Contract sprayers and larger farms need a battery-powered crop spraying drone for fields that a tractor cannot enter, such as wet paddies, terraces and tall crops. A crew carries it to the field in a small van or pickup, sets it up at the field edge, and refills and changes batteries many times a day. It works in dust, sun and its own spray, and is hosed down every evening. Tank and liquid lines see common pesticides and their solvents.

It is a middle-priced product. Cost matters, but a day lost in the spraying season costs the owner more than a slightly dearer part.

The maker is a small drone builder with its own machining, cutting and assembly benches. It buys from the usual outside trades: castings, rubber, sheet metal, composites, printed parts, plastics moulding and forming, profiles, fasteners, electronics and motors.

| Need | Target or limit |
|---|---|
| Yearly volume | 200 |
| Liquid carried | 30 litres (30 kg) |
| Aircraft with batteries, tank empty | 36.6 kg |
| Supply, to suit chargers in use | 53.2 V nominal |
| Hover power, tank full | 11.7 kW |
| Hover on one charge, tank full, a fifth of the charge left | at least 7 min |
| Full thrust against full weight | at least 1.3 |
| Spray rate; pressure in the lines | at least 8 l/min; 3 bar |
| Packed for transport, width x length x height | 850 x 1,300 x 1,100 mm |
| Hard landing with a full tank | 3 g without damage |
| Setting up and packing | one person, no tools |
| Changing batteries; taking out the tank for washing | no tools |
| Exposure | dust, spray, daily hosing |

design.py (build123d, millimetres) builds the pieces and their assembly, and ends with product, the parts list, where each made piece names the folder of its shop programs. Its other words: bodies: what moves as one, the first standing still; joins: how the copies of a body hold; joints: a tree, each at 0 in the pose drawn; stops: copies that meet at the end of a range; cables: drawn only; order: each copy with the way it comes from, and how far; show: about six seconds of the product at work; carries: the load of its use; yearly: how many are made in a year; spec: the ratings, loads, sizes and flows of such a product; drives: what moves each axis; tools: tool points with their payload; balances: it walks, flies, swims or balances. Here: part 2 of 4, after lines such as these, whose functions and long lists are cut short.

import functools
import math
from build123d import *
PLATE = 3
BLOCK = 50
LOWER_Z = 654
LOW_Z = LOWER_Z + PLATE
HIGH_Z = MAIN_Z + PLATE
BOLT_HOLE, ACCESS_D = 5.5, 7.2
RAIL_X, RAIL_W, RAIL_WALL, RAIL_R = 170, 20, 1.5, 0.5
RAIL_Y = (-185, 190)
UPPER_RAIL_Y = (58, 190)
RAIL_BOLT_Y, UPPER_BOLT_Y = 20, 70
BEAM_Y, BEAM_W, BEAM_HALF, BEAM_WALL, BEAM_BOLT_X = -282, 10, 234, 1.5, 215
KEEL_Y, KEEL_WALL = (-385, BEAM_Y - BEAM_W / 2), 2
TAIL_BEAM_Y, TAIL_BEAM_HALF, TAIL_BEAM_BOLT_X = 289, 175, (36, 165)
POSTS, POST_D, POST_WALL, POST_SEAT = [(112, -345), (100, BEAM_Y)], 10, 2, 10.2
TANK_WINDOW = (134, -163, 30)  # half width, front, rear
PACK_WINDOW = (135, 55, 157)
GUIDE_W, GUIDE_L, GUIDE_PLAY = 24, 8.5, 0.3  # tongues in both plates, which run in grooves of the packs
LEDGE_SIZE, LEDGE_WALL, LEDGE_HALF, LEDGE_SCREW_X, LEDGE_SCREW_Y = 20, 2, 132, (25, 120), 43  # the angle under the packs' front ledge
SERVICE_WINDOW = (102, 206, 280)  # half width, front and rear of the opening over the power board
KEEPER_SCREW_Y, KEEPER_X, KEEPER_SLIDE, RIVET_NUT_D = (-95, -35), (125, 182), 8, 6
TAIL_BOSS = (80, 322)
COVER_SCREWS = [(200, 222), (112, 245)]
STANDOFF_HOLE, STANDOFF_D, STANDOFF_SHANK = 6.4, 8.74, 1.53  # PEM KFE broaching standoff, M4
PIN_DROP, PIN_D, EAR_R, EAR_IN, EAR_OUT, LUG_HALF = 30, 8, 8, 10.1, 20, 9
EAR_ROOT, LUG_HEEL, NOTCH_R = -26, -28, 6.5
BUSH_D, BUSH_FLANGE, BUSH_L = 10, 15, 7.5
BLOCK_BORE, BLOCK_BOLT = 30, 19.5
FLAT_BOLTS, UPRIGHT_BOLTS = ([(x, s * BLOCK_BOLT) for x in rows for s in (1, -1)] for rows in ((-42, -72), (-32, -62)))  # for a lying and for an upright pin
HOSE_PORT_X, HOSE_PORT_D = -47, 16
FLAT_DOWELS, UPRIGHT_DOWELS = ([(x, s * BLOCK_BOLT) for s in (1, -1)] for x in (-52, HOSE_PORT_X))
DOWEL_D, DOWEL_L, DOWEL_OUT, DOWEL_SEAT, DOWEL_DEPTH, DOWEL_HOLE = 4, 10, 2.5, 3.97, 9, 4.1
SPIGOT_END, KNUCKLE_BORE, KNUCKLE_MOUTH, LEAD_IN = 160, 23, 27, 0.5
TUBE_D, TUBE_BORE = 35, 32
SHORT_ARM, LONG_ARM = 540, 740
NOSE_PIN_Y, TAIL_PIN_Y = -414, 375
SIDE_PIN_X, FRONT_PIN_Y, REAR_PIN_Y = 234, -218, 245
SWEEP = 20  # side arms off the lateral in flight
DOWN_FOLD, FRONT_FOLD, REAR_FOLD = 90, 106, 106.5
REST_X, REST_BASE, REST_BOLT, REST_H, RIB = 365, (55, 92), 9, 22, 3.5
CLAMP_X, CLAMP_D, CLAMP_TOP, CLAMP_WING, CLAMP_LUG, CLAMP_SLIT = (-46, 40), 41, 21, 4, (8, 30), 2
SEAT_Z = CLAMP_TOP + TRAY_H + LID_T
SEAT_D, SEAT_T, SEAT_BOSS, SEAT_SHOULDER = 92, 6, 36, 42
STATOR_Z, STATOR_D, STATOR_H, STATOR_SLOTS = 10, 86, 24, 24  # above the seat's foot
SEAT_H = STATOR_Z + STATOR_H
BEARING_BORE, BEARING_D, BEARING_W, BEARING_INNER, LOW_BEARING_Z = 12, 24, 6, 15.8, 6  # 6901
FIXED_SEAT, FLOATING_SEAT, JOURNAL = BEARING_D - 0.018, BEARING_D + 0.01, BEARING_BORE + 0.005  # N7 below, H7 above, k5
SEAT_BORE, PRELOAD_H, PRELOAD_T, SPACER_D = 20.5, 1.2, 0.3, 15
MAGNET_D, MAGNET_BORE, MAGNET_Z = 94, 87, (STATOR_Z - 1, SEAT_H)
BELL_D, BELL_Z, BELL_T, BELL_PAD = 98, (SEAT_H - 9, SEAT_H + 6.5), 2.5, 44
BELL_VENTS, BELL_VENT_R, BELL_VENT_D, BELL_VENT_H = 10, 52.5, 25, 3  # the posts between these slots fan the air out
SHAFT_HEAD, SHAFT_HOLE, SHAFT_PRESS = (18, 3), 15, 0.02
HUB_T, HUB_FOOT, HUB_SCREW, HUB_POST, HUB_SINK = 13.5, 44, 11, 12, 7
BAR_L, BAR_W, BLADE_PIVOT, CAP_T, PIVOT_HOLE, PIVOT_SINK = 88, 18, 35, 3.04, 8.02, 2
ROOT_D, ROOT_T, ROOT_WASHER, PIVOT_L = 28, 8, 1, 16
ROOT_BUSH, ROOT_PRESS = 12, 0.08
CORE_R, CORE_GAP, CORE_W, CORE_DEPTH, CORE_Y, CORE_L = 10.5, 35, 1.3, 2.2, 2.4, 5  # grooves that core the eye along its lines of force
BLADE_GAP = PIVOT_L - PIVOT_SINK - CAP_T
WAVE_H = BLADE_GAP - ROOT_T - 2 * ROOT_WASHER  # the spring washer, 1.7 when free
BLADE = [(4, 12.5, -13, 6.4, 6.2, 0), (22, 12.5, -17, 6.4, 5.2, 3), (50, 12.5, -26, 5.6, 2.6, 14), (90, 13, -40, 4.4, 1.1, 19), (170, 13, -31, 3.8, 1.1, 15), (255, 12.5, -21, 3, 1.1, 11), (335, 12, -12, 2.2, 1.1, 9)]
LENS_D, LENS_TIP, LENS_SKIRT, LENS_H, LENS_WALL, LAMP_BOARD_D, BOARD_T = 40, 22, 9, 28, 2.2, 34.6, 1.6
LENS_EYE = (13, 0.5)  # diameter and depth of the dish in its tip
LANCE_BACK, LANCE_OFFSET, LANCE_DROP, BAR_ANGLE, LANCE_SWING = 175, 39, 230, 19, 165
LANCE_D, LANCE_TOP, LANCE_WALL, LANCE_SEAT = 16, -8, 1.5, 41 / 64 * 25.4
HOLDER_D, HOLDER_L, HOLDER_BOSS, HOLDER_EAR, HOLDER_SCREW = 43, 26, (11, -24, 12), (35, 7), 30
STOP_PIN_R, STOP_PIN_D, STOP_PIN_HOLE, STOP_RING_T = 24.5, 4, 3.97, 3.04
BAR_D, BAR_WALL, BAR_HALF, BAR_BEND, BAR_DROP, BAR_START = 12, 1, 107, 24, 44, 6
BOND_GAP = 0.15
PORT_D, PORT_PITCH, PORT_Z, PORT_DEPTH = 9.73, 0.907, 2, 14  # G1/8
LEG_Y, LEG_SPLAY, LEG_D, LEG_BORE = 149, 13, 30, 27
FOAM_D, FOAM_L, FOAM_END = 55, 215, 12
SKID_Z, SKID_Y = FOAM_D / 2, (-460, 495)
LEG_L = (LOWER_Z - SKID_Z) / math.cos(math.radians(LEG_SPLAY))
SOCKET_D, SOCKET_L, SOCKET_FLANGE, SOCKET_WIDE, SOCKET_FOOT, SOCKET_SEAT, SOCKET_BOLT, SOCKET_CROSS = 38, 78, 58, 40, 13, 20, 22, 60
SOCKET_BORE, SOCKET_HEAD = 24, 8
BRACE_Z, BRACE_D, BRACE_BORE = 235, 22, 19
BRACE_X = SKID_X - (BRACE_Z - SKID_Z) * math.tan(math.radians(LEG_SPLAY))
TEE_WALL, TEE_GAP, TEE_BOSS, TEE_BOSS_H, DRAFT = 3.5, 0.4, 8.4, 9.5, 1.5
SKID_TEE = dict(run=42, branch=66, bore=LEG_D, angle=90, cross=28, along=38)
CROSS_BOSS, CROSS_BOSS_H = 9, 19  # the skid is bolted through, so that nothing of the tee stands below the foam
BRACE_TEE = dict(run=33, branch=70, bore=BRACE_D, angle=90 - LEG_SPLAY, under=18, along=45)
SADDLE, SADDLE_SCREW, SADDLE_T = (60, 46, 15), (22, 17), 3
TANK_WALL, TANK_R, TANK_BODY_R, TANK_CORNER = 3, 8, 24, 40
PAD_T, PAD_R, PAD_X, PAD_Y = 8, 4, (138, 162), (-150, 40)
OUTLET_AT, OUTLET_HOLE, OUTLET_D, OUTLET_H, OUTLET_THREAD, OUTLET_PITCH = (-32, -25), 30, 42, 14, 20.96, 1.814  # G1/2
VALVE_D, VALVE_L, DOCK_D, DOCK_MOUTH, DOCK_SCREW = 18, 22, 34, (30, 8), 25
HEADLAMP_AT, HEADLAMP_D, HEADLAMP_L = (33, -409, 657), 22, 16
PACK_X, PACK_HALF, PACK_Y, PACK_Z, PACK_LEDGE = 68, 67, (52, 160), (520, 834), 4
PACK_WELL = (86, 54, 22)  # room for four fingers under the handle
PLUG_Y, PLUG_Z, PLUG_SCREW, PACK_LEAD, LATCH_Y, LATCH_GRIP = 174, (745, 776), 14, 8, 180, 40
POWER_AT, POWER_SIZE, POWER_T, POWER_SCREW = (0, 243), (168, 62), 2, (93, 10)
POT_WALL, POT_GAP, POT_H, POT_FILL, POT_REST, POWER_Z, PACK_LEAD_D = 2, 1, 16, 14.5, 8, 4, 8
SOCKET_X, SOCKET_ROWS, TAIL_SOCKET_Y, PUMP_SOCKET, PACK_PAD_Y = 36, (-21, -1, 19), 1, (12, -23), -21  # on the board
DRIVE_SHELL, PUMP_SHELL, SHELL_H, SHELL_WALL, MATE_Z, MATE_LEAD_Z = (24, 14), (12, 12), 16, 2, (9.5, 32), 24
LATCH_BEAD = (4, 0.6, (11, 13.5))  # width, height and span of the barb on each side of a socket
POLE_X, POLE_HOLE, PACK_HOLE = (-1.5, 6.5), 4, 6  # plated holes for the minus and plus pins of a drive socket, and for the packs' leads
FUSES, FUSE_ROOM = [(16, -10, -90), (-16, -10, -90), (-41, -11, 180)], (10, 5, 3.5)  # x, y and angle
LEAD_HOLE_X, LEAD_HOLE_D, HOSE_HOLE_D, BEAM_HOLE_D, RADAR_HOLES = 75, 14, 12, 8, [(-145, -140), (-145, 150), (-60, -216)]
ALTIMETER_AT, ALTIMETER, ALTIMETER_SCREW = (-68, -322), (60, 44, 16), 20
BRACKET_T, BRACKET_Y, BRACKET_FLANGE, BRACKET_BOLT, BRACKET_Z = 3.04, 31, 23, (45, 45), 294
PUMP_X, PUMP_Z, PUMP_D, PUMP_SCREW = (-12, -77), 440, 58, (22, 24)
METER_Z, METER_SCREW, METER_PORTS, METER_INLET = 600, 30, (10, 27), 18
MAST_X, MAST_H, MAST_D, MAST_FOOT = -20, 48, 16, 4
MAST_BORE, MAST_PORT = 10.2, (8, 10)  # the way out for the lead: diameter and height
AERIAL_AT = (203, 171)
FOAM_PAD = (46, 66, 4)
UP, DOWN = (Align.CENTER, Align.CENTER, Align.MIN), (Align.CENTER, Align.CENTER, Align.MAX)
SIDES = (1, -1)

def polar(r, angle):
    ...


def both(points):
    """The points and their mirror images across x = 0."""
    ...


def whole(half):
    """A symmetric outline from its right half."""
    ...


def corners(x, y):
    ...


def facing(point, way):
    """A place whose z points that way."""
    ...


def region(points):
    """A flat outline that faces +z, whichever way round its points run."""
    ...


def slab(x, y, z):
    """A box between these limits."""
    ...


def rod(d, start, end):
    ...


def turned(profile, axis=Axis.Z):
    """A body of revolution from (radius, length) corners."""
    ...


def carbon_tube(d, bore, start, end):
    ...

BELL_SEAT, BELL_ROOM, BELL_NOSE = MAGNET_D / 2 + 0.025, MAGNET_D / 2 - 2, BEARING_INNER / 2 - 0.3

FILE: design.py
BELL_INSIDE = [(BELL_SEAT + 0.4, BELL_Z[0]), (BELL_SEAT, BELL_Z[0] + 0.4), (BELL_SEAT, SEAT_H), (BELL_ROOM, SEAT_H), (BELL_ROOM, BELL_Z[1] - BELL_T), (BELL_PAD / 2, BELL_Z[1] - BELL_T),
               (BELL_PAD / 2, SEAT_H + 1), (BELL_NOSE, SEAT_H + 1), (BELL_NOSE, SEAT_H), (BEARING_BORE / 2, SEAT_H)]


def make_bell():
    with BuildPart() as bell:
        add(turned([*BELL_INSIDE, (BEARING_BORE / 2, BELL_Z[1] - 0.3), (BEARING_BORE / 2 + 0.3, BELL_Z[1]), (BELL_D / 2 - 1.5, BELL_Z[1]), (BELL_D / 2, BELL_Z[1] - 1.5), (BELL_D / 2, BELL_Z[0])]))
        with Locations(*corners(HUB_SCREW, HUB_SCREW)):
            Cylinder(2, 2 * BELL_Z[1], mode=Mode.SUBTRACT)
        with BuildSketch(Plane.XY.offset(BELL_Z[1] - BELL_T)):
            with PolarLocations(BELL_VENT_R, BELL_VENTS):
                Circle(BELL_VENT_D / 2)
        extrude(amount=-BELL_VENT_H, mode=Mode.SUBTRACT)
    return bell.part


SHAFT_FOOT = LOW_BEARING_Z + 0.5


def make_motor_shaft():
    r, seat, top, head = JOURNAL / 2, BEARING_BORE / 2 + SHAFT_PRESS, BELL_Z[1], SHAFT_HEAD[0] / 2 - 0.03
    return turned([(2.5, SHAFT_FOOT), (r - 0.5, SHAFT_FOOT), (r, SHAFT_FOOT + 0.5), (r, SEAT_H + 0.5), (seat, SEAT_H + 0.5), (seat, top), (head, top), (head, top + SHAFT_HEAD[1] - 0.5),
                   (head - 0.5, top + SHAFT_HEAD[1]), (0, top + SHAFT_HEAD[1]), (0, SHAFT_FOOT + SHAFT_HOLE), (2.5, SHAFT_FOOT + SHAFT_HOLE)])


def make_hub():
    with BuildPart() as hub:
        with BuildSketch() as plan:
            Circle(HUB_FOOT / 2)
            SlotOverall(BAR_L, BAR_W, rotation=90)
            fillet([v for v in plan.vertices() if abs(math.hypot(v.X, v.Y) - HUB_FOOT / 2) < 0.01 and abs(v.Y) > 1], 6)
        extrude(amount=HUB_T)
        with BuildSketch(Plane.XY.offset(HUB_T)):
            SlotOverall(2 * HUB_POST + 8, HUB_POST, rotation=90)
        extrude(amount=BLADE_GAP)
        Cylinder(SHAFT_HEAD[0] / 2, SHAFT_HEAD[1] + 0.5, align=UP, mode=Mode.SUBTRACT)
        with Locations(*((x, y, HUB_T) for x, y in corners(HUB_SCREW, HUB_SCREW))):
            CounterBoreHole(2.25, 4, HUB_SINK)
        with Locations((0, BLADE_PIVOT, HUB_T), (0, -BLADE_PIVOT, HUB_T)):  # each pivot's shoulder stands in a seat, which keeps the blade's pull off its thread
            CounterBoreHole(3, PIVOT_HOLE / 2, PIVOT_SINK)
        Cylinder(2.5, HUB_T + BLADE_GAP, align=UP, mode=Mode.SUBTRACT)
    return hub.part


def make_hub_plate():
    """Ties the two pivots together, so that the blades' pulls balance in it."""
    with BuildPart() as plate:
        with BuildSketch():
            SlotOverall(BAR_L, BAR_W, rotation=90)
            Circle(BOLT_HOLE / 2, mode=Mode.SUBTRACT)
            with Locations((0, BLADE_PIVOT), (0, -BLADE_PIVOT)):
                Circle(PIVOT_HOLE / 2, mode=Mode.SUBTRACT)
        extrude(amount=CAP_T)
    return plate.part


def blade_point(row, y, lift=0.0):
    """A point of a blade section: on the pitched chord at y, lifted square to the plane of rotation."""
    return Vector(row[0], y, y * math.tan(math.radians(row[5])) + lift)


def blade_section(row):
    _, lead, trail, thick, edge, _ = row
    swell, at = thick - edge, (0, 0.12, 0.3, 0.55, 0.8, 1)
    skins = [[blade_point(row, lead + (trail - lead) * t, way * (edge / 2 + swell * share * f)) for t, f in zip(at, (0, 0.72, 1, 0.85, 0.45, 0))] for way, share in ((1, 0.8), (-1, 0.2))]
    over, under = skins
    return Wire([Edge.make_spline(over, parameters=list(at)), Edge.make_line(over[-1], under[-1]), Edge.make_spline(under[::-1], parameters=[1 - t for t in at[::-1]]), Edge.make_line(under[0], over[0])])


@functools.cache
def make_blade_ccw():
    with BuildPart() as blade:
        add(Solid.make_loft([blade_section(row) for row in BLADE], ruled=True))
        Cone(ROOT_D / 2, ROOT_D / 2 - 0.1, ROOT_T / 2, align=UP)
        Cone(ROOT_D / 2 - 0.1, ROOT_D / 2, ROOT_T / 2, align=DOWN)
        Cylinder((ROOT_BUSH - ROOT_PRESS) / 2, ROOT_T, mode=Mode.SUBTRACT)
        for face in (Plane.XY, Plane.XY.rotated((180, 0, 0))):
            with BuildSketch(face.offset(ROOT_T / 2)):
                SlotArc(Edge.make_circle(CORE_R, start_angle=CORE_GAP, end_angle=360 - CORE_GAP), CORE_W)
                with Locations(*((CORE_R, s * CORE_Y) for s in SIDES)):
                    SlotOverall(CORE_L, CORE_W)
            extrude(amount=-CORE_DEPTH, taper=2, mode=Mode.SUBTRACT)
    return blade.part


def make_blade_cw():
    with BuildPart() as blade:
        add(mirror(make_blade_ccw(), Plane.XZ, mode=Mode.PRIVATE))
    return blade.part


LENS_ROOM = [(TUBE_D / 2 + 0.2, 0), (TUBE_D / 2 + 0.05, LENS_SKIRT + BOARD_T), (TUBE_D / 2 - 1, LENS_SKIRT + BOARD_T), (TUBE_D / 2 - 1.2, 15), (LENS_TIP / 2 - 1.2, LENS_H - LENS_WALL), (0, LENS_H - LENS_WALL)]


def make_lamp_lens():
    eye, deep = LENS_EYE
    return turned([*LENS_ROOM, (0, LENS_H - deep), (eye / 2 - deep, LENS_H - deep), (eye / 2, LENS_H), (LENS_TIP / 2, LENS_H), (LENS_D / 2 - 1.2, 16), (LENS_D / 2 - 0.3, 11), (LENS_D / 2, 0)])


def make_lamp_board():
    with BuildPart() as board:
        Cylinder(LAMP_BOARD_D / 2, BOARD_T, align=UP)
    return board.part


# ---------------------------------------------------------------- Lances


def holder_section():
    (half, foot, top), (ear, thick), r = HOLDER_BOSS, HOLDER_EAR, HOLDER_D / 2
    with BuildSketch() as section:
        Circle(r)
        add(region([(0, -top), (LANCE_OFFSET - half, -top), (LANCE_OFFSET - half, foot), (LANCE_OFFSET + half, foot), (LANCE_OFFSET + half, top), (0, top)]))
        add(region([(-ear, -thick), (0, -thick), (0, thick), (-ear, thick)]))
        hollows = [v for v in section.vertices() if abs(v.Y) > 1 and (math.hypot(v.X, v.Y) < r + 0.01 or abs(v.Y + top) < 0.01)]
        fillet(hollows, 3.5)
        fillet([v for v in section.vertices() if v.X < 0.01 - ear or v.X > LANCE_OFFSET + half - 0.01 or v.Y < foot + 0.01], 1.5)
        Circle(TUBE_D / 2 + 0.025, mode=Mode.SUBTRACT)
        with Locations((-r, 0)):
            Rectangle(2 * (ear - r), CLAMP_SLIT, mode=Mode.SUBTRACT)
    return section.sketch


def make_lance_holder():
    half, foot, _ = HOLDER_BOSS
    with BuildPart() as holder:
        with BuildSketch(Plane.YZ):
            add(holder_section())
        extrude(amount=HOLDER_L / 2, both=True)
        add(rod(LANCE_SEAT, (0, LANCE_OFFSET, foot), (0, LANCE_OFFSET, LANCE_TOP)), mode=Mode.SUBTRACT)
        add(rod(6, (0, LANCE_OFFSET, foot), (0, LANCE_OFFSET, PORT_Z)), mode=Mode.SUBTRACT)
        add(rod(PORT_D, (0, LANCE_OFFSET + half, PORT_Z), (0, LANCE_OFFSET + half - PORT_DEPTH, PORT_Z)), mode=Mode.SUBTRACT)
        add(rod(4.5, (0, -HOLDER_SCREW, 0), (0, -HOLDER_SCREW, HOLDER_EAR[1])), mode=Mode.SUBTRACT)
        add(rod(4, (0, -HOLDER_SCREW, 0), (0, -HOLDER_SCREW, -HOLDER_EAR[1])), mode=Mode.SUBTRACT)
        add(rod(STOP_PIN_HOLE, (-HOLDER_L, STOP_PIN_R, 0), (HOLDER_L, STOP_PIN_R, 0)), mode=Mode.SUBTRACT)
    return holder.part


def make_stop_ring():
    """Two dogs, between which the holder's pin swings from +x through -y."""
    with BuildPart() as ring:
        with BuildSketch():
            Circle(STOP_PIN_R - STOP_PIN_D / 2 - 0.5)
            for angle, way in ((0, 1), (-LANCE_SWING, -1)):
                with Locations(Rot(0, 0, angle) * Pos(STOP_PIN_R - 3, way * (STOP_PIN_D / 2 + 3))):
                    RectangleRounded(11, 6, 1)
            Circle(TUBE_D / 2 + 0.1, mode=Mode.SUBTRACT)
        extrude(amount=STOP_RING_T)
    return ring.part


LANCE_L = LANCE_DROP - 14 + LANCE_TOP


def make_lance_tube():
    return turned([(LANCE_D / 2 - LANCE_WALL, 0), (LANCE_D / 2, 0), (LANCE_D / 2, LANCE_L), (LANCE_D / 2 - LANCE_WALL, LANCE_L)])


def make_spray_elbow():
    with BuildPart() as elbow:
        with BuildLine(Plane.XZ):
            FilletPolyline((BAR_START, 0), (BAR_HALF, 0), (BAR_HALF, -BAR_DROP), radius=BAR_BEND)
        with BuildSketch(Plane.YZ.offset(BAR_START)):
            Circle(BAR_D / 2)
            Circle(BAR_D / 2 - BAR_WALL, mode=Mode.SUBTRACT)
        sweep()
    return elbow.part


# ---------------------------------------------------------------- Where the arms stand


def hinge_place(pin, out, away):
    """x along the straight arm, z away from the side to which it folds."""
    return Location(Plane(Vector(pin) + Vector(away) * PIN_DROP, x_dir=out, z_dir=away))


def arm(name, pin, out, away, fold, length, hand, phase, blades):
    root = hinge_place(pin, out, away)
    folded = root * Pos(0, 0, -PIN_DROP) * Rot(0, fold, 0) * Pos(0, 0, PIN_DROP)
    axis = Vector(away).cross(Vector(out))
    inner = -round(axis.Z)
    upright = folded * Rot(90 * inner, 0, 0)
    motor = upright * Pos(length, 0, 0)
    rotor = motor * Pos(0, 0, SEAT_Z) * Rot(0, 0, phase)
    roots = [rotor * Pos(0, s * BLADE_PIVOT, BELL_Z[1] + HUB_T + ROOT_WASHER + ROOT_T / 2) for s in SIDES]
    return dict(name=name, pin=Vector(pin), axis=axis, fold=fold, length=length, hand=hand, root=root, folded=folded, upright=upright, motor=motor, seat=motor * Pos(0, 0, SEAT_Z), rotor=rotor,
                inner=-inner, roots=roots, turns=blades, blades=[r * Rot(0, 0, 180 + t) for r, t in zip(roots, blades)])


HIGH_AXIS, LOW_AXIS = HIGH_Z + BLOCK / 2, LOW_Z + BLOCK / 2
COS, SIN = polar(1, SWEEP)
# hand: 1 turns anticlockwise seen from above; then the hub's angle and each blade's, as they are stowed
ARMS = [arm("nose", (0, NOSE_PIN_Y, HIGH_AXIS - PIN_DROP), (0, -1, 0), (0, 0, 1), DOWN_FOLD, SHORT_ARM, 1, 0, (4, 0)),
        arm("tail", (0, TAIL_PIN_Y, HIGH_AXIS - PIN_DROP), (0, 1, 0), (0, 0, 1), DOWN_FOLD, SHORT_ARM, -1, 0, (2, -2)),
        arm("front right", (SIDE_PIN_X, FRONT_PIN_Y, LOW_AXIS), (COS, -SIN, 0), (-SIN, -COS, 0), FRONT_FOLD, LONG_ARM, -1, 0, (2, -1)),
        arm("front left", (-SIDE_PIN_X, FRONT_PIN_Y, LOW_AXIS), (-COS, -SIN, 0), (SIN, -COS, 0), FRONT_FOLD, LONG_ARM, -1, 0, (-3, -6)),
        arm("rear right", (SIDE_PIN_X, REAR_PIN_Y, HIGH_AXIS), (COS, SIN, 0), (-SIN, COS, 0), REAR_FOLD, LONG_ARM, 1, 0, (5, 2)),
        arm("rear left", (-SIDE_PIN_X, REAR_PIN_Y, HIGH_AXIS), (-COS, SIN, 0), (SIN, COS, 0), REAR_FOLD, LONG_ARM, 1, 0, (-6, -9))]
END_ARMS, SIDE_ARMS, FRONT_ARMS, REAR_ARMS = ARMS[:2], ARMS[2:], ARMS[2:4], ARMS[4:]
for a in SIDE_ARMS:
    a["holder"] = a["upright"] * Pos(LONG_ARM - LANCE_BACK, 0, 0) * Rot(0, 0, 90 - 90 * a["inner"])
    a["bar"] = a["holder"] * Pos(0, LANCE_OFFSET, -LANCE_DROP) * Rot(0, 0, a["inner"] * BAR_ANGLE)
    a["rest"] = a["upright"] * Pos(REST_X, 0, 0) * Rot(90 - 90 * a["inner"], 0, 0)


def spot(place, *point):
    """Where a point of a placed piece lies."""
    return tuple((place * Pos(*point)).position) if point else tuple(place.position)


def way(place, *direction):
    return tuple(Vector(spot(place, *direction)) - place.position)


def block_bolts(a):
    if a in END_ARMS:
        return [spot(a["root"], x, y, 0)[:2] for x, y in FLAT_BOLTS]
    return [spot(a["root"], x, 0, z)[:2] for x, z in UPRIGHT_BOLTS]


def block_dowels(arms):
    return [spot(a["root"], x, across, 0)[:2] if a in END_ARMS else spot(a["root"], x, 0, across)[:2] for a in arms for x, across in (FLAT_DOWELS if a in END_ARMS else UPRIGHT_DOWELS)]


def rest_bolts(arms):
    return [spot(a["rest"], REST_BASE[0] + s * REST_BOLT, REST_BASE[1], 0)[:2] for a in arms for s in SIDES]


# ---------------------------------------------------------------- Frame

NOSE_BOLTS, TAIL_BOLTS = block_bolts(ARMS[0]), block_bolts(ARMS[1])
FRONT_BOLTS = [p for a in FRONT_ARMS for p in block_bolts(a)]
REAR_BOLTS = [p for a in REAR_ARMS for p in block_bolts(a)]
MAST_BOLTS = [p for a in FRONT_ARMS for p in block_bolts(a)[:2]]
FRONT_LEG_BOLTS = both([(RAIL_X, -LEG_Y + s * SOCKET_BOLT) for s in SIDES])
REAR_LEG_BOLTS = both([(RAIL_X, LEG_Y + s * SOCKET_BOLT) for s in SIDES])
RAIL_BOLTS, UPPER_BOLTS, BEAM_BOLTS = both([(RAIL_X, RAIL_BOLT_Y)]), both([(RAIL_X, UPPER_BOLT_Y)]), both([(BEAM_BOLT_X, BEAM_Y)])
KEEPER_SCREWS = both([(RAIL_X, y) for y in KEEPER_SCREW_Y])
TAIL_BEAM_BOLTS, LEDGE_SCREWS = both([(x, TAIL_BEAM_Y) for x in TAIL_BEAM_BOLT_X]), both([(x, LEDGE_SCREW_Y) for x in LEDGE_SCREW_X])
ALTIMETER_SCREWS = [(ALTIMETER_AT[0] + s * ALTIMETER_SCREW, ALTIMETER_AT[1]) for s in SIDES]
SOCKET_SCREWS = both([(PACK_X + s * PLUG_SCREW, PLUG_Y) for s in SIDES])
POWER_SCREWS = [(POWER_AT[0] + x, POWER_AT[1] + y) for x, y in corners(*POWER_SCREW)]
HOSE_PORTS = [spot(a["root"], HOSE_PORT_X, 0, 0)[:2] for a in REAR_ARMS]
THROUGH_BOTH = [*NOSE_BOLTS, *FRONT_BOLTS, *FRONT_LEG_BOLTS, *REAR_LEG_BOLTS, *RAIL_BOLTS, *UPPER_BOLTS, *BEAM_BOLTS, *both(POSTS), *rest_bolts(FRONT_ARMS)]
FRONT_WING = [(163, BEAM_Y - BEAM_W / 2), (BEAM_HALF + 3, BEAM_Y - BEAM_W / 2), (BEAM_HALF + 3, -262), (219, -228)]
HOSE_SLOT_Y = (TANK_WINDOW[2] + PACK_WINDOW[1]) / 2
HOSE_HOLES = both([(x, HOSE_SLOT_Y) for x in METER_PORTS])


def plate(outline, holes, windows=()):
    """A routed plate: the right half of its outline, its holes by diameter, and windows as (corners, radius)."""
    with BuildPart() as sheet:
        with BuildSketch() as plan:
            add(region(whole(outline)))
            fillet(plan.vertices(), 4)
            for points, radius in windows:
                with BuildSketch(mode=Mode.SUBTRACT) as window:
                    add(region(points))
                    fillet(window.vertices(), radius)
            for d, places in holes.items():
                with Locations(*places):
                    Circle(d / 2, mode=Mode.SUBTRACT)
        extrude(amount=PLATE)
    return sheet.part


def between(x, y):
    return [(x[0], y[0]), (x[1], y[0]), (x[1], y[1]), (x[0], y[1])]


def pack_cut(*side):
    """The packs' window with its guide tongues, and these further corners in its side."""
    (wide, front, rear), left, right = PACK_WINDOW, PACK_X - GUIDE_W / 2, PACK_X + GUIDE_W / 2
    return whole([(left, front), (left, front + GUIDE_L), (right, front + GUIDE_L), (right, front), (wide, front), *side,
                  (wide, rear), (right, rear), (right, rear - GUIDE_L), (left, rear - GUIDE_L), (left, rear)]), 4


TANK_CUT = (between((-TANK_WINDOW[0], TANK_WINDOW[0]), TANK_WINDOW[1:]), TANK_BODY_R + 3)
LOWER_HOLES = {BOLT_HOLE: [*THROUGH_BOTH, *both([BRACKET_BOLT])], HOSE_HOLE_D: HOSE_HOLES, BEAM_HOLE_D: RADAR_HOLES, LEAD_HOLE_D: both([(LEAD_HOLE_X, HOSE_SLOT_Y)]), ACCESS_D: [*KEEPER_SCREWS, *SOCKET_SCREWS],
               4.5: ALTIMETER_SCREWS, DOWEL_HOLE: block_dowels(FRONT_ARMS)}
MAIN_HOLES = {BOLT_HOLE: [*THROUGH_BOTH, *TAIL_BOLTS, *REAR_BOLTS, *TAIL_BEAM_BOLTS, *both([TAIL_BOSS]), *rest_bolts(REAR_ARMS)], 4.5: SOCKET_SCREWS + LEDGE_SCREWS, STANDOFF_HOLE: POWER_SCREWS,
              6.5: both([AERIAL_AT]), HOSE_PORT_D: HOSE_PORTS, DOWEL_HOLE: block_dowels(END_ARMS + REAR_ARMS)}
FRONT_DECK_HOLES = {BOLT_HOLE: [*NOSE_BOLTS, *both(POSTS)]}
REAR_DECK_HOLES = {BOLT_HOLE: [*TAIL_BOLTS, *REAR_BOLTS, *TAIL_BEAM_BOLTS, *REAR_LEG_BOLTS, *UPPER_BOLTS, *both([TAIL_BOSS])], STANDOFF_HOLE: both(COVER_SCREWS)}


def make_lower_plate():
    outline = [(24, -385), (112, -360), (134, -345), *FRONT_WING, (205, -192), (186, -110), (186, 186), (208, 192), (208, 230), (186, 230), (140, 185)]
    return plate(outline, LOWER_HOLES, [TANK_CUT, pack_cut()])


def make_main_plate():
    outline = [(24, -386), (122, -368), (138, -345), *FRONT_WING, (208, -196), (208, -160), (198, -140), (186, -40), (186, 135), (210, 160), (211, 235), (219, 258), (203, 297), (146, 299), (62, 347)]
    pack = pack_cut((PACK_WINDOW[0], 72), (159, 72), (159, 145), (PACK_WINDOW[0], 145))
    return plate(outline, MAIN_HOLES, [TANK_CUT, pack, (between((-90, 90), (-266, -195)), 12), (between((-36, 36), (168, 190)), 8)])


def make_front_deck():
    return plate([(30, -386), (122, -356), (122, -270), (100, -226)], FRONT_DECK_HOLES)


def make_rear_deck():
    outline = [(139, 193), (139, 58), (181, 58), (181, 190), (212, 215), (219, 258), (203, 297), (146, 299), (62, 347)]
    return plate(outline, REAR_DECK_HOLES, [(between((-SERVICE_WINDOW[0], SERVICE_WINDOW[0]), SERVICE_WINDOW[1:]), 8)])


def make_tank_keeper():
    """Slides out of the tank's recess when its thumb screws are eased."""
    with BuildPart() as keeper:
        with BuildSketch():
            with Locations((sum(KEEPER_X) / 2 - RAIL_X, 0)):
                RectangleRounded(KEEPER_X[1] - KEEPER_X[0], KEEPER_SCREW_Y[1] - KEEPER_SCREW_Y[0] + 20, 6)
            with Locations(*((-KEEPER_SLIDE / 2, y - sum(KEEPER_SCREW_Y) / 2) for y in KEEPER_SCREW_Y)):
                SlotCenterToCenter(KEEPER_SLIDE, 4.5, mode=Mode.SUBTRACT)
        extrude(amount=PLATE)
    return keeper.part


def box_tube(width, wall, span, hole, bolts, nuts=()):
    """Rectangular tube along y, BLOCK high, with a hole through it at each bolt and one in its floor for each rivet nut."""
    with BuildPart() as tube:
        with BuildSketch(Plane.XZ.offset(-span[1])):
            RectangleRounded(width, BLOCK, RAIL_R)
            Rectangle(width - 2 * wall, BLOCK - 2 * wall, mode=Mode.SUBTRACT)
        extrude(amount=span[1] - span[0])
        with Locations(*bolts):
            Cylinder(hole / 2, BLOCK, mode=Mode.SUBTRACT)
        for x, y in nuts:
            add(rod(RIVET_NUT_D, (x, y, -BLOCK), (x, y, 0)), mode=Mode.SUBTRACT)
    return tube.part


def on_rail(points):
    return [(0, y) for x, y in points if x > 0]


# A deck post stands in each bolt hole of the rails, so that the bolts clamp through solid metal
UPPER_RAIL_BOLTS = REAR_LEG_BOLTS + UPPER_BOLTS
SIDE_RAIL_BOLTS = FRONT_LEG_BOLTS + RAIL_BOLTS + UPPER_RAIL_BOLTS
SIDE_RAIL = (RAIL_W, RAIL_WALL, RAIL_Y, POST_SEAT, on_rail(SIDE_RAIL_BOLTS), on_rail(KEEPER_SCREWS))
UPPER_RAIL = (RAIL_W, RAIL_WALL, UPPER_RAIL_Y, POST_SEAT, on_rail(UPPER_RAIL_BOLTS))
CROSS_BEAM = (BEAM_W, BEAM_WALL, (-BEAM_HALF, BEAM_HALF), BOLT_HOLE, [(0, x) for x, _ in BEAM_BOLTS + both(POSTS[1:])])
TAIL_BEAM = (BEAM_W, BEAM_WALL, (-TAIL_BEAM_HALF, TAIL_BEAM_HALF), BOLT_HOLE, [(0, x) for x, _ in TAIL_BEAM_BOLTS])
TAIL_LEAD_Z = POWER_Z + POWER_T + MATE_LEAD_Z - BLOCK / 2
KEEL = (BLOCK, KEEL_WALL, KEEL_Y, BOLT_HOLE, NOSE_BOLTS)


def make_side_rail():
    return box_tube(*SIDE_RAIL)


def make_upper_rail():
    return box_tube(*UPPER_RAIL)


def make_cross_beam():
    with BuildPart() as beam:
        add(box_tube(*CROSS_BEAM))
        for s in SIDES:  # ways for the headlamps' leads
            add(rod(BEAM_HOLE_D, (-BEAM_W, s * HEADLAMP_AT[0], 0), (BEAM_W, s * HEADLAMP_AT[0], 0)), mode=Mode.SUBTRACT)
    return beam.part


def make_tail_beam():
    """The web that takes the tail arm's lift out to the rear hinge blocks."""
    with BuildPart() as beam:
        add(box_tube(*TAIL_BEAM))
        add(rod(LEAD_HOLE_D, (-BEAM_W, 0, TAIL_LEAD_Z), (BEAM_W, 0, TAIL_LEAD_Z)), mode=Mode.SUBTRACT)
    return beam.part


def make_pack_ledge():
    """An angle with its corner on the x axis: one leg lies under the main plate, the other hangs down."""
    with BuildPart() as ledge:
        with BuildSketch(Plane.YZ):
            Rectangle(LEDGE_SIZE, LEDGE_WALL, align=Align.MIN)
            Rectangle(LEDGE_WALL, LEDGE_SIZE, align=Align.MIN)
        extrude(amount=LEDGE_HALF, both=True)
        with Locations(*((x, PACK_WINDOW[1] - y) for x, y in LEDGE_SCREWS)):
            Cylinder(2.25, 2 * LEDGE_WALL, mode=Mode.SUBTRACT)
    return ledge.part


def make_keel():
    return box_tube(*KEEL)


def make_deck_post():
    return washer(POST_D - 2 * POST_WALL, POST_D, BLOCK)


MAST_HOLES = [(UPRIGHT_BOLTS[0][0] - MAST_X, s * BLOCK_BOLT) for s in SIDES]


def make_antenna_mast():
    """z up from the main plate, x along the front hinge."""
    (port, high), rim = MAST_PORT, MAST_D / 2 + 2
    with BuildPart() as mast:
        with BuildSketch() as foot:
            with Locations((MAST_HOLES[0][0], 0)):
                SlotCenterToCenter(2 * BLOCK_BOLT, 12, rotation=90)
            Circle(rim)
            fillet([v for v in foot.vertices() if abs(math.hypot(v.X, v.Y) - rim) < 0.01 and abs(v.Y) > 1], NOTCH_R)
            with Locations(*MAST_HOLES):
                Circle(BOLT_HOLE / 2, mode=Mode.SUBTRACT)
        extrude(amount=MAST_FOOT)
        Cylinder(MAST_D / 2, MAST_H, align=UP)
        with Locations((0, 0, MAST_H)):
            Cylinder(MAST_BORE / 2, MAST_H - MAST_FOOT, align=DOWN, mode=Mode.SUBTRACT)
        add(rod(port, (-MAST_D, 0, high), (0, 0, high)), mode=Mode.SUBTRACT)
    return mast.part


BRACKET_R, BRACKET_SINK = BRACKET_T, 8.96  # countersunk for ISO 10642 M4, since the full tank bulges against this face
BRACKET_HOLES = [*((x + dx, PUMP_Z + dz) for x in PUMP_X for dz, dx in corners(*PUMP_SCREW)), *((s * METER_SCREW, METER_Z) for s in SIDES)]
BRACKET_HALF, BRACKET_GAP, BRACKET_NOTCH, FOOT_R, FOOT_Y = 55, 35, 645, 34, 22
BRACKET_X, PUMP_SPAN = (OUTLET_AT[0] - FOOT_R, OUTLET_AT[0] + FOOT_R), (PUMP_X[1] - 33, PUMP_X[0] + 33)
DOCK_SCREWS = [(OUTLET_AT[0] + s * DOCK_SCREW, OUTLET_AT[1]) for s in SIDES]


def bracket_face():
    with BuildSketch() as face:
        add(region([(BRACKET_X[0], BRACKET_Z + 18), (BRACKET_X[1], BRACKET_Z + 18), (PUMP_SPAN[1], PUMP_Z - 35), (PUMP_SPAN[1], PUMP_Z + 35), (BRACKET_HALF, 570), (BRACKET_HALF, 640), (-BRACKET_HALF, 640), (-BRACKET_HALF, 570),
                    (PUMP_SPAN[0], PUMP_Z + 35), (PUMP_SPAN[0], PUMP_Z - 35)]))
        with Locations((-22, 520), (-38, 375)):
            Circle(24, mode=Mode.SUBTRACT)
    return face.sketch


def bracket_foot():
    """The shelf for the strainer, into which the tank's valve plugs."""
    with BuildSketch() as foot:
        add(region(between(BRACKET_X, (OUTLET_AT[1], FOOT_Y))))
        with Locations(OUTLET_AT):
            Circle(FOOT_R)
            Circle(DOCK_D / 2 + 0.3, mode=Mode.SUBTRACT)
        with Locations(*DOCK_SCREWS):
            Circle(2.25, mode=Mode.SUBTRACT)
    return foot.sketch


def bent(z, up, y, out, leg):
    """The section of a bend whose outer corner lies at y and z: 18 of the face toward up, and a leg toward out."""
    t = BRACKET_T
    with BuildSketch() as angle:
        add(region([(y, z + up * 18), (y + out * t, z + up * 18), (y + out * t, z + up * t), (y + out * leg, z + up * t), (y + out * leg, z), (y, z)]))
        for k in (0, 1):
            fillet([v for v in angle.vertices() if abs(v.X - y - k * out * t) + abs(v.Y - z - k * up * t) < 0.01], BRACKET_R + (1 - k) * t)
    return angle.sketch


def make_pump_bracket():
    top, front, sink = LOWER_Z, BRACKET_Y, BRACKET_SINK / 2
    with BuildPart() as bracket:
        with BuildSketch(Plane.YZ):
            add(bent(top, -1, front, 1, BRACKET_FLANGE))
        extrude(amount=BRACKET_HALF, both=True)
        with BuildSketch(Plane.XZ.offset(-front)):
            add(bracket_face())
        extrude(amount=-BRACKET_T)
        with BuildSketch(Plane.YZ.offset(BRACKET_X[0])):
            add(bent(BRACKET_Z, 1, front + BRACKET_T, -1, front + BRACKET_T - FOOT_Y))
        extrude(amount=BRACKET_X[1] - BRACKET_X[0])
        with BuildSketch(Plane.XY.offset(BRACKET_Z)):
            add(bracket_foot())
        extrude(amount=BRACKET_T)
        with Locations(*(facing((x, front, z), (0, -1, 0)) for x, z in BRACKET_HOLES)):
            CounterSinkHole(2.25, sink, BRACKET_T + 1, 90)
        with Locations(*((x, y, top) for x, y in both([BRACKET_BOLT]))):
            Cylinder(BOLT_HOLE / 2, 3 * BRACKET_T, mode=Mode.SUBTRACT)
        add(slab((-BRACKET_GAP, BRACKET_GAP), (front, front + BRACKET_FLANGE), (BRACKET_NOTCH, top)), mode=Mode.SUBTRACT)
    return bracket.part


def make_power_board():
    with BuildPart() as board:
        with BuildSketch():
            Rectangle(*POWER_SIZE)
            with Locations(*(Pos(x, y) * Rot(0, 0, angle) * Pos(pole, 0) for x, y, angle in DRIVE_SOCKETS for pole in POLE_X)):
                Circle(POLE_HOLE / 2, mode=Mode.SUBTRACT)
            with Locations(*((x, PACK_PAD_Y) for x in PACK_LEADS)):
                Circle(PACK_HOLE / 2, mode=Mode.SUBTRACT)
        extrude(amount=POWER_T)
    return board.part


# Where the sealed sockets stand on the board; each one's lead leaves along its x
DRIVE_SOCKETS = [(SOCKET_X, SOCKET_ROWS[0], 0), (0, TAIL_SOCKET_Y, 90), *((s * SOCKET_X, row, 90 - 90 * s) for row in SOCKET_ROWS[1:] for s in SIDES)]
PUMP_SOCKETS, TRUNK_SOCKET = [(x, y, -90) for x, y in both([PUMP_SOCKET])], (-SOCKET_X, SOCKET_ROWS[0], 180)
PACK_LEADS = [s * PACK_X + pole * PACK_LEAD for s in SIDES for pole in (-1, 1)]  # plus is the left lead of each pack
POWER_TOP, POT_ROOM = POWER_Z + POWER_T, [v + 2 * POT_GAP for v in POWER_SIZE]


def on_board(sockets):
    return [Pos(x, y, POWER_TOP) * Rot(0, 0, angle) for x, y, angle in sockets]


def pot_room():
    """The inside of the power tray, with a rest for the board in each corner."""
    with BuildPart() as room:
        with BuildSketch(Plane.XY.offset(POT_WALL)):
            RectangleRounded(*POT_ROOM, 1)
        extrude(amount=POT_H)
        with Locations(*corners(POT_ROOM[0] / 2, POT_ROOM[1] / 2)):
            Box(2 * POT_REST, 2 * POT_REST, POWER_Z, align=UP, mode=Mode.SUBTRACT)
    return room.part


def pack_lead_ways():
    z = POWER_TOP + PACK_LEAD_D / 2
    return [rod(PACK_LEAD_D + 0.2, (x, -POWER_SIZE[1], z), (x, PACK_PAD_Y + 6, z)) for x in PACK_LEADS]

def make_power_tray():
    with BuildPart() as tray:
        with BuildSketch():
            RectangleRounded(*(v + 2 * POT_WALL for v in POT_ROOM), POT_WALL + 1)
        extrude(amount=POT_H)
        with BuildSketch():
            RectangleRounded(2 * POWER_SCREW[0] + 12, 2 * POWER_SCREW[1] + 12, 5)
            with Locations(*corners(*POWER_SCREW)):
                Circle(2.25, mode=Mode.SUBTRACT)
        extrude(amount=POWER_Z)
        add(pot_room(), mode=Mode.SUBTRACT)
        add(pack_lead_ways(), mode=Mode.SUBTRACT)
    return tray.part


def make_potting():
    with BuildPart() as resin:
        add(pot_room())
        split(bisect_by=Plane.XY.offset(POT_FILL), keep=Keep.BOTTOM)
        with Locations((0, 0, POWER_Z)):
            Box(*POWER_SIZE, POWER_T, align=UP, mode=Mode.SUBTRACT)
        for sockets, shell in (([*DRIVE_SOCKETS, TRUNK_SOCKET], DRIVE_SHELL), (PUMP_SOCKETS, PUMP_SHELL)):
            add([place * sealed_socket(shell) for place in on_board(sockets)], mode=Mode.SUBTRACT)
        with Locations(*on_board(FUSES)):
            Box(*FUSE_ROOM, align=UP, mode=Mode.SUBTRACT)
        add(pack_lead_ways(), mode=Mode.SUBTRACT)
    return resin.part


def make_damping_pad():
    with BuildPart() as pad:
        with BuildSketch():
            RectangleRounded(*FOAM_PAD[:2], PAD_R)
        extrude(amount=FOAM_PAD[2])
    return pad.part


# ---------------------------------------------------------------- Landing gear


def make_leg_socket():
    """z up the leg from where its axis meets the plate; the plate's face leans by the splay."""
    r, bore = SOCKET_D / 2, LEG_D / 2 + 0.05
    with BuildPart() as socket:
        add(turned([(bore + 0.5, -SOCKET_L), (r - 1, -SOCKET_L), (r, 1 - SOCKET_L), (r, -SOCKET_FOOT), (SOCKET_FLANGE / 2, -SOCKET_FOOT), (SOCKET_FLANGE / 2, SOCKET_HEAD), (SOCKET_BORE / 2, SOCKET_HEAD),
                    (SOCKET_BORE / 2, -SOCKET_SEAT), (bore, -SOCKET_SEAT), (bore, 0.5 - SOCKET_L)]))
        face = Rot(0, LEG_SPLAY, 0)
        split(bisect_by=Plane(face), keep=Keep.BOTTOM)
        with Locations(face):
            with Locations((0, SOCKET_BOLT), (0, -SOCKET_BOLT)):
                Cylinder(2.5, 2 * SOCKET_FOOT + 3, mode=Mode.SUBTRACT)
        Box(SOCKET_WIDE, 2 * SOCKET_FLANGE, 4 * SOCKET_L, mode=Mode.INTERSECT)
        add(rod(4.5, (0, -r, -SOCKET_CROSS), (0, r, -SOCKET_CROSS)), mode=Mode.SUBTRACT)
    return socket.part


def make_leg_tube():
    with BuildPart() as leg:
        add(carbon_tube(LEG_D, LEG_BORE, LEG_D / 2, LEG_L - SOCKET_SEAT))
        add(rod(4.5, (LEG_L - SOCKET_CROSS, -LEG_D, 0), (LEG_L - SOCKET_CROSS, LEG_D, 0)), mode=Mode.SUBTRACT)
    return leg.part


def make_skid_tube():
    with BuildPart() as skid:
        add(carbon_tube(LEG_D, LEG_BORE, SKID_Y[0] + FOAM_END, SKID_Y[1] - FOAM_END))
        for x, _ in both([(LEG_Y + x, y) for x, y in tee_bolts(SKID_TEE)]):
            add(rod(4.5, (x, -LEG_D, 0), (x, LEG_D, 0)), mode=Mode.SUBTRACT)
    return skid.part


def make_brace_tube():
    half = BRACE_X - 18.5
    return carbon_tube(BRACE_D, BRACE_BORE, -half, half)


def tee_screws(tee):
    """Beside the branch, then under the run; the first of each pair lies on the +x side."""
    off = tee["bore"] / 2 + TEE_WALL + 2.6
    branch = Rot(0, 0, tee["angle"])
    under = both([(tee["under"], -LEG_D / 2 - TEE_WALL - 2.6)]) if "under" in tee else []
    return [spot(branch, tee["along"], -off, 0)[:2], spot(branch, tee["along"], off, 0)[:2], *under]


def tee_bolts(tee):
    """Across the run, through its tube."""
    return both([(tee["cross"], 0)]) if "cross" in tee else []


def tee_bores(tee, beyond=0):
    with BuildPart() as bores:
        add(rod(LEG_D, (-tee["run"] - beyond, 0, 0), (tee["run"] + beyond, 0, 0)))
        add(rod(tee["bore"] - 0.02, (0, 0, 0), (*polar(tee["branch"] + beyond, tee["angle"]), 0)))
    return bores.part


def tee_half(tee, holes):
    """Half of a split tee, lying on its split: the run along x, the branch toward +y."""
    lean = math.tan(math.radians(DRAFT))
    with BuildPart() as half:
        for d, angle, start, end in ((LEG_D, 0, -tee["run"], tee["run"]), (tee["bore"] - 0.02, tee["angle"], 0, tee["branch"])):
            with BuildPart(mode=Mode.PRIVATE) as pipe:
                add(rod(d + 2 * TEE_WALL, (start, 0, 0), (end, 0, 0)))
                split(bisect_by=Plane((end, 0, 0), z_dir=(1, 0, lean)), keep=Keep.BOTTOM)
                if start:
                    split(bisect_by=Plane((start, 0, 0), z_dir=(-1, 0, lean)), keep=Keep.BOTTOM)
            add(Rot(0, 0, angle) * pipe.part)
        with Locations(*tee_screws(tee)):
            Cone(TEE_BOSS / 2, TEE_BOSS / 2 - TEE_BOSS_H * lean, TEE_BOSS_H, align=UP)
        for at in tee_bolts(tee):
            with Locations((*at, CROSS_BOSS_H)):
                Cone(CROSS_BOSS / 2 + CROSS_BOSS_H * lean, CROSS_BOSS / 2, CROSS_BOSS_H, align=DOWN)
                Cone(2.25, 2.45, CROSS_BOSS_H, align=DOWN, mode=Mode.SUBTRACT)
        split(bisect_by=Plane.XY.offset(TEE_GAP), keep=Keep.TOP)
        add(tee_bores(tee, 1), mode=Mode.SUBTRACT)
        for at, d in zip(tee_screws(tee), holes):
            with Locations(at):
                Cone(d / 2 - 0.05, d / 2 + 0.05, TEE_BOSS_H, align=UP, mode=Mode.SUBTRACT)
    return half.part


def make_skid_tee_half():
    return tee_half(SKID_TEE, (3.9, 2.9))


def make_brace_tee_front():
    return tee_half(BRACE_TEE, (3.9,) * 4)


def make_brace_tee_back():
    with BuildPart() as half:
        add(mirror(tee_half(BRACE_TEE, (2.9,) * 4), Plane.YZ, mode=Mode.PRIVATE))
    return half.part


def make_skid_sleeve():
    r = FOAM_D / 2
    with BuildPart() as sleeve:
        Cylinder(r, FOAM_L, align=UP)
        fillet(sleeve.edges().filter_by(GeomType.CIRCLE).sort_by(Axis.Z)[-1], 4)
        Cylinder(LEG_D / 2, FOAM_L - FOAM_END, align=UP, mode=Mode.SUBTRACT)
    return sleeve.part


def make_radar_saddle():
    """x along the brace, z from its axis: a plate with two cradles and four screw bosses."""
    under, gap = SADDLE[2] - SADDLE_T, 0.5
    with BuildPart() as saddle:
        with BuildSketch(Plane.XY.offset(under)):
            RectangleRounded(*SADDLE[:2], 5)
        extrude(amount=SADDLE_T)
        with BuildSketch(Plane.XY.offset(under)):
            with Locations(*both([(SADDLE_SCREW[0], 0)])):
                Rectangle(SADDLE_T, 2 * SADDLE_SCREW[1])
        extrude(amount=gap - under, taper=1)
        with Locations(*((x, y, gap) for x, y in corners(*SADDLE_SCREW))):
            Cone(4.5, 4.7, under - gap, align=UP)
            Cone(2.4, 2.25, SADDLE[2] - gap, align=UP, mode=Mode.SUBTRACT)
        add(rod(BRACE_D, (-SADDLE[0], 0, 0), (SADDLE[0], 0, 0)), mode=Mode.SUBTRACT)
    return saddle.part


# ---------------------------------------------------------------- Bought parts

HEADS = {"ISO4762": {3: (5.5, 3, 2.5), 4: (7, 4, 3), 5: (8.5, 5, 4)}, "ISO7380": {3: (5.7, 1.65, 2), 4: (7.6, 2.2, 2.5), 5: (9.5, 2.75, 3)}, "TAPPING": {3.5: (6.6, 2.9, 2.5)}}
NUTS = {4: (7, 3.2, 5), 5: (8, 4.7, 6.2), 6: (10, 5.2, 7)}


@functools.cache
def screw(kind, d, length):
    head, high, key = HEADS[kind][d]
    crown = {"ISO4762": [(head / 2, 0.9 * high), (0.45 * head, high)], "ISO7380": [(head / 2, 0.15 * high), (0.4 * head, 0.62 * high), (0.25 * head, high)], "TAPPING": [(head / 2, 0.58 * high), (0.34 * head, high)]}[kind]
    tip = [(0.1 * d, -length), (d / 2, 0.8 * d - length)] if kind == "TAPPING" else [(0.38 * d, -length), (d / 2, 0.12 * d - length)]
    with BuildPart() as part:
        add(turned([(0, -length), *tip, (d / 2, 0), (head / 2, 0), *crown, (0, high)]))
        with BuildSketch(Plane.XY.offset(high)):
            RegularPolygon(key / 2, 6, major_radius=False)
        extrude(amount=-0.55 * high, mode=Mode.SUBTRACT)
    return part.part


@functools.cache
def lock_nut(d):
    flats, hexagon, high = NUTS[d]
    with BuildPart() as nut:
        with BuildSketch():
            RegularPolygon(flats / 2, 6, major_radius=False)
        extrude(amount=hexagon)
        Cylinder(0.46 * flats, high, align=UP)
        Cylinder(d / 2, high, align=UP, mode=Mode.SUBTRACT)
    return nut.part


def washer(bore, outside, thick):
    return turned([(bore / 2, 0), (outside / 2, 0), (outside / 2, thick), (bore / 2, thick)])


def make_spring_washer():
    with BuildPart() as ring:
        with BuildSketch(Plane.XZ):
            with BuildLine():
                ThreePointArc((-8.5, -0.18), (0, WAVE_H - 0.4), (8.5, -0.18))
                ThreePointArc((-8.5, 0.32), (0, WAVE_H + 0.1), (8.5, 0.32))
                for s in SIDES:
                    Line((s * 8.5, -0.18), (s * 8.5, 0.32))
            make_face()
        extrude(amount=9, both=True)
        Cylinder(8, 8, mode=Mode.INTERSECT)
        Cylinder(4.2, 8, mode=Mode.SUBTRACT)
    return ring.part


def make_preload_washer():
    """Three waves, at its working height."""
    rise = (PRELOAD_H - PRELOAD_T) / 2
    wave = lambda r: Edge.make_spline([(*polar(r, a), rise + polar(rise, 3 * a)[0]) for a in range(0, 360, 10)], periodic=True)
    with BuildPart() as ring:
        extrude(Face.make_surface_from_curves(wave(SEAT_BORE / 2), wave(BEARING_D / 2 - 0.2)), amount=PRELOAD_T, dir=(0, 0, 1))
    return ring.part


def make_blade_bush():
    with BuildPart() as bush:
        Cylinder(ROOT_BUSH / 2, ROOT_T, align=UP)
        Cylinder(PIN_D / 2, 3 * ROOT_T, mode=Mode.SUBTRACT)
        chamfer(bush.edges().filter_by(GeomType.CIRCLE), 0.4)
    return bush.part


def dowel(d, length):
    return turned([(0, 0), (0.4 * d, 0), (d / 2, 0.1 * d), (d / 2, length - 0.1 * d), (0.4 * d, length), (0, length)])


def shoulder_screw(length):
    """ISO 7379, 8 mm with M6."""
    with BuildPart() as part:
        add(turned([(0, -11), (2.4, -11), (3, -10.4), (3, -2.6), (2.29, -2.6), (2.29, 0), (PIN_D / 2 - 0.01, 0), (PIN_D / 2 - 0.01, length), (6.5, length), (6.5, length + 5), (6, length + 5.5), (0, length + 5.5)]))
        with BuildSketch(Plane.XY.offset(length + 5.5)):
            RegularPolygon(2, 6, major_radius=False)
        extrude(amount=-3.3, mode=Mode.SUBTRACT)
    return part.part


def thumb_screw(d, length):
    return turned([(0, -length), (d / 2, -length), (d / 2, 0), (d, 0), (d, 1.5 * d), (2 * d, 1.5 * d), (2 * d, 2 * d + 1.5), (0, 2 * d + 1.5)])


def make_hinge_bush():
    return turned([(PIN_D / 2 + 0.015, 1), (BUSH_FLANGE / 2 - LEAD_IN, 1), (BUSH_FLANGE / 2, 1 - LEAD_IN), (BUSH_FLANGE / 2, 0), (BUSH_D / 2, 0), (BUSH_D / 2, 1 - BUSH_L), (PIN_D / 2 + 0.015, 1 - BUSH_L)])


def make_sleeve_ring():
    with BuildPart() as ring:
        Torus(TUBE_D / 2 + 0.8, 1)
    return ring.part


def make_stator():
    with BuildPart() as stator:
        with BuildSketch(Plane.XY.offset(STATOR_Z)):
            Circle(STATOR_D / 2)
            with PolarLocations(STATOR_D / 2, STATOR_SLOTS, 7.5):
                Rectangle(30, 1.6, mode=Mode.SUBTRACT)  # the air's way between the coils
            Circle(SEAT_BOSS / 2, mode=Mode.SUBTRACT)
        extrude(amount=STATOR_H)
    return stator.part


def make_winding():
    """The end turns on one face of the stator."""
    with BuildPart() as coils:
        with BuildSketch():
            with PolarLocations(33, STATOR_SLOTS):
                Rectangle(15, 5.6)
        extrude(amount=3)
        add(washer(50, 54, 1.5))
    return coils.part


def make_magnet_ring():
    with BuildPart() as ring:
        with BuildSketch(Plane.XY.offset(MAGNET_Z[0])):
            Circle(MAGNET_D / 2)
            Circle(MAGNET_BORE / 2, mode=Mode.SUBTRACT)
            with PolarLocations(MAGNET_BORE / 2, 28):
                Rectangle(3.6, 1.6, mode=Mode.SUBTRACT)
        extrude(amount=MAGNET_Z[1] - MAGNET_Z[0])
    return ring.part


def case(length, width, high, radius=3):
    with BuildPart() as box:
        with BuildSketch():
            RectangleRounded(length, width, radius)
        extrude(amount=high)
        chamfer(box.faces().sort_by(Axis.Z)[-1].edges(), 1)
    return box.part


def make_push_in_elbow():
    with BuildPart() as elbow:
        with BuildSketch():
            RegularPolygon(6.5, 6, major_radius=False)
        extrude(amount=5)
        Cylinder(PORT_D / 2, 6, align=DOWN)
        Cylinder(7.4, 22.5, align=UP)
        add(rod(14.6, (0, 0, 15), (23.5, 0, 15)))
        add(rod(5.6, (0, 0, -6), (0, 0, 17)), mode=Mode.SUBTRACT)
        add(rod(5.4, (0, 0, 15), (23.5, 0, 15)), mode=Mode.SUBTRACT)
        add(rod(8.2, (5, 0, 15), (23.5, 0, 15)), mode=Mode.SUBTRACT)
    return elbow.part


def make_lance_tee():
    with BuildPart() as tee:
        add(rod(21, (0, 0, 4), (0, 0, 40)))
        add(rod(16, (-22, 0, 0), (22, 0, 0)))
        add(rod(LANCE_D + BOND_GAP, (0, 0, 14), (0, 0, 40)), mode=Mode.SUBTRACT)
        add(rod(8, (0, 0, 0), (0, 0, 14)), mode=Mode.SUBTRACT)
        add(rod(9, (-22, 0, 0), (22, 0, 0)), mode=Mode.SUBTRACT)
        for s in SIDES:
            add(rod(BAR_D + BOND_GAP, (s * BAR_START, 0, 0), (s * 22, 0, 0)), mode=Mode.SUBTRACT)
    return tee.part


def make_nozzle_body():
    """z = 0 is where the tube stops; the anti-drip valve stands out to +x."""
    with BuildPart() as body:
        add(turned([(0, -18), (7, -18), (7, -12), (8.5, -12), (8.5, 13), (7.5, 14), (0, 14)]))
        add(rod(12, (0, 0, -3), (13, 0, -3)))
        add(rod(16, (13, 0, -3), (21, 0, -3)))
        add(rod(BAR_D + BOND_GAP, (0, 0, 0), (0, 0, 14)), mode=Mode.SUBTRACT)
        add(rod(5, (0, 0, -18), (0, 0, 0)), mode=Mode.SUBTRACT)
    return body.part


def make_nozzle_cap():
    with BuildPart() as cap:
        add(turned([(0.8, -32), (6, -32), (9.5, -27), (10.5, -22), (10.5, -12), (7, -12), (7, -18), (2.5, -18), (2.5, -29), (0.8, -30)]))
        for s in SIDES:
            add(slab((s * 9, s * 13), (-2, 2), (-23, -12)))
    return cap.part


def make_battery():
    half, (front, rear), (foot, top) = PACK_HALF, PACK_Y, PACK_Z
    middle, groove, (long, wide, deep) = (front + rear) / 2, GUIDE_W / 2 + GUIDE_PLAY, PACK_WELL
    with BuildPart() as pack:
        with BuildSketch(Plane.XY.offset(foot)):
            with Locations((0, middle)):
                RectangleRounded(2 * half - 3, rear - front - 2 * PACK_LEDGE, 5)
                with Locations((half, 0), (-half, 0)):
                    Rectangle(22, 44, mode=Mode.SUBTRACT)
        extrude(amount=HIGH_Z - foot)
        chamfer(pack.faces().sort_by(Axis.Z)[0].edges(), 3)
        for edge, s in zip(PACK_WINDOW[1:], SIDES):  # guide grooves, flared at the foot
            with BuildSketch(Plane.XY.offset(foot)):
                add(region(whole([(groove + 4, edge), (groove, edge + 4 * s), (groove, edge + (GUIDE_L + GUIDE_PLAY) * s)])))
            extrude(amount=HIGH_Z - foot, mode=Mode.SUBTRACT)
            with BuildSketch(Plane.XY.offset(foot)):
                with Locations((0, edge)):
                    Rectangle(2 * groove + 12, 2 * GUIDE_L + 12)
            extrude(amount=20, taper=18, mode=Mode.SUBTRACT)
        with BuildSketch(Plane.XY.offset(HIGH_Z)):
            with Locations((0, middle)):
                RectangleRounded(2 * half, rear - front, 4)
        extrude(amount=top - HIGH_Z)
        chamfer(pack.faces().sort_by(Axis.Z)[-1].edges(), 2)
        add(slab((-long / 2, long / 2), (middle + 15 - wide, middle + 15), (top - deep, top)), mode=Mode.SUBTRACT)
        add(slab((-half + 10, half - 10), (middle - 15, middle + 15), (top + 5, top + 11)))
        for s in SIDES:  # the handle's end caps
            with Locations((s * (half + long / 2 - 6) / 2, middle, top)):
                add(case(half - 6 - long / 2, 36, 13))
        add(slab((-24, 24), (rear, PLUG_Y + 12), PLUG_Z))
        with Locations(*((s * PLUG_SCREW, PLUG_Y, PLUG_Z[0]) for s in SIDES)):
            add(turned([(0, -12), (2.5, -12), (4, -9), (4, 0), (0, 0)]))
        add(rod(7.2, (0, LATCH_Y, PLUG_Z[0]), (0, LATCH_Y, PLUG_Z[1])), mode=Mode.SUBTRACT)
    return pack.part


def make_battery_socket():
    high, catch = PLUG_Z[0] - HIGH_Z, PLUG_Z[1] - LATCH_GRIP + 0.3 - HIGH_Z
    with BuildPart() as socket:
        add(slab((-24, 24), (-12, 12), (0, high)))
        with Locations(*((s * PLUG_SCREW, 0) for s in SIDES)):
            Cylinder(2, 10, align=UP, mode=Mode.SUBTRACT)
        with Locations(*((s * PLUG_SCREW, 0, high) for s in SIDES)):
            CounterSinkHole(4.02, 5, 13, 60)
        with Locations((0, LATCH_Y - PLUG_Y)):
            add(turned([(0, catch - 10), (4, catch - 10), (4, catch), (3.05, catch), (3.05, high - 1), (4, high), (0, high)]), mode=Mode.SUBTRACT)
    return socket.part


def make_battery_pin():
    """z = 0 is the face under its shoulder; its two balls stand out along x."""
    with BuildPart() as pin:
        add(turned([(0, -LATCH_GRIP - 7), (2.1, -LATCH_GRIP - 7), (3, -LATCH_GRIP - 6.1), (3, 0), (5, 0), (5, 2), (3, 2), (3, 18.5), (0, 18.5)]))
        with Locations((0, 0, 2)):
            add(case(32, 12, 13, 5))
        with Locations(*both([(2.4, 0, -LATCH_GRIP - 1.1)])):
            Sphere(1.1)
    return pin.part


@functools.cache
def sealed_socket(shell):
    """One corner is cut off as a key, and the plug latches under two barbs."""
    (wide, high, (foot, top)), side = LATCH_BEAD, shell[1] / 2
    with BuildPart() as socket:
        with BuildSketch() as plan:
            Rectangle(*shell)
            chamfer(plan.vertices().group_by(Axis.X)[0].sort_by(Axis.Y)[0], 2)
        extrude(amount=SHELL_H)
        chamfer(socket.faces().sort_by(Axis.Z)[-1].edges(), LEAD_IN)
        with BuildSketch(Plane.YZ):
            add(region(whole([(side + high, foot), (side, top)])))
        extrude(amount=wide / 2, both=True)
    return socket.part


def sealed_plug(shell, lead):
    """An elbow plug in its socket's coordinates."""
    with BuildPart() as plug:
        with Locations((0, 0, MATE_Z[0])):
            add(case(*(v + 2 * SHELL_WALL for v in shell), MATE_Z[1] - MATE_Z[0], 2))
        add(rod(lead + 3, (0, 0, MATE_LEAD_Z), (shell[0] / 2 + 3 * SHELL_WALL, 0, MATE_LEAD_Z)))
        add(sealed_socket(shell), mode=Mode.SUBTRACT)
    return plug.part


PUMP_AXIS, PUMP_PORT = 33, 15


def make_pump():
    """x along the shaft, z from the foot; inlet and outlet stand out of the head to -x."""
    with BuildPart() as pump:
        add(slab((-30, 30), (-30, 30), (0, 9)))
        add(rod(PUMP_D, (-34, 0, PUMP_AXIS), (34, 0, PUMP_AXIS)))
        with BuildSketch(Plane.YZ.offset(-34)):
            with Locations((0, PUMP_AXIS)):
                RectangleRounded(56, 56, 12)
        extrude(amount=-32)
        for y, d in ((PUMP_PORT, 12), (-PUMP_PORT, 8)):
            add(rod(d + 6, (-66, y, PUMP_AXIS), (-74, y, PUMP_AXIS)))
            add(rod(d + 0.2, (-60, y, PUMP_AXIS), (-74, y, PUMP_AXIS)), mode=Mode.SUBTRACT)
        add(rod(8.1, (10, 0, PUMP_AXIS), (34, 0, PUMP_AXIS)), mode=Mode.SUBTRACT)
        with Locations(*corners(*PUMP_SCREW)):
            Cylinder(2, 8, align=UP, mode=Mode.SUBTRACT)
    return pump.part


def make_pump_rotor():
    with BuildPart() as rotor:
        add(rod(8, (10, 0, PUMP_AXIS), (35, 0, PUMP_AXIS)))
        add(rod(PUMP_D - 6, (34.1, 0, PUMP_AXIS), (54, 0, PUMP_AXIS)))
    return rotor.part
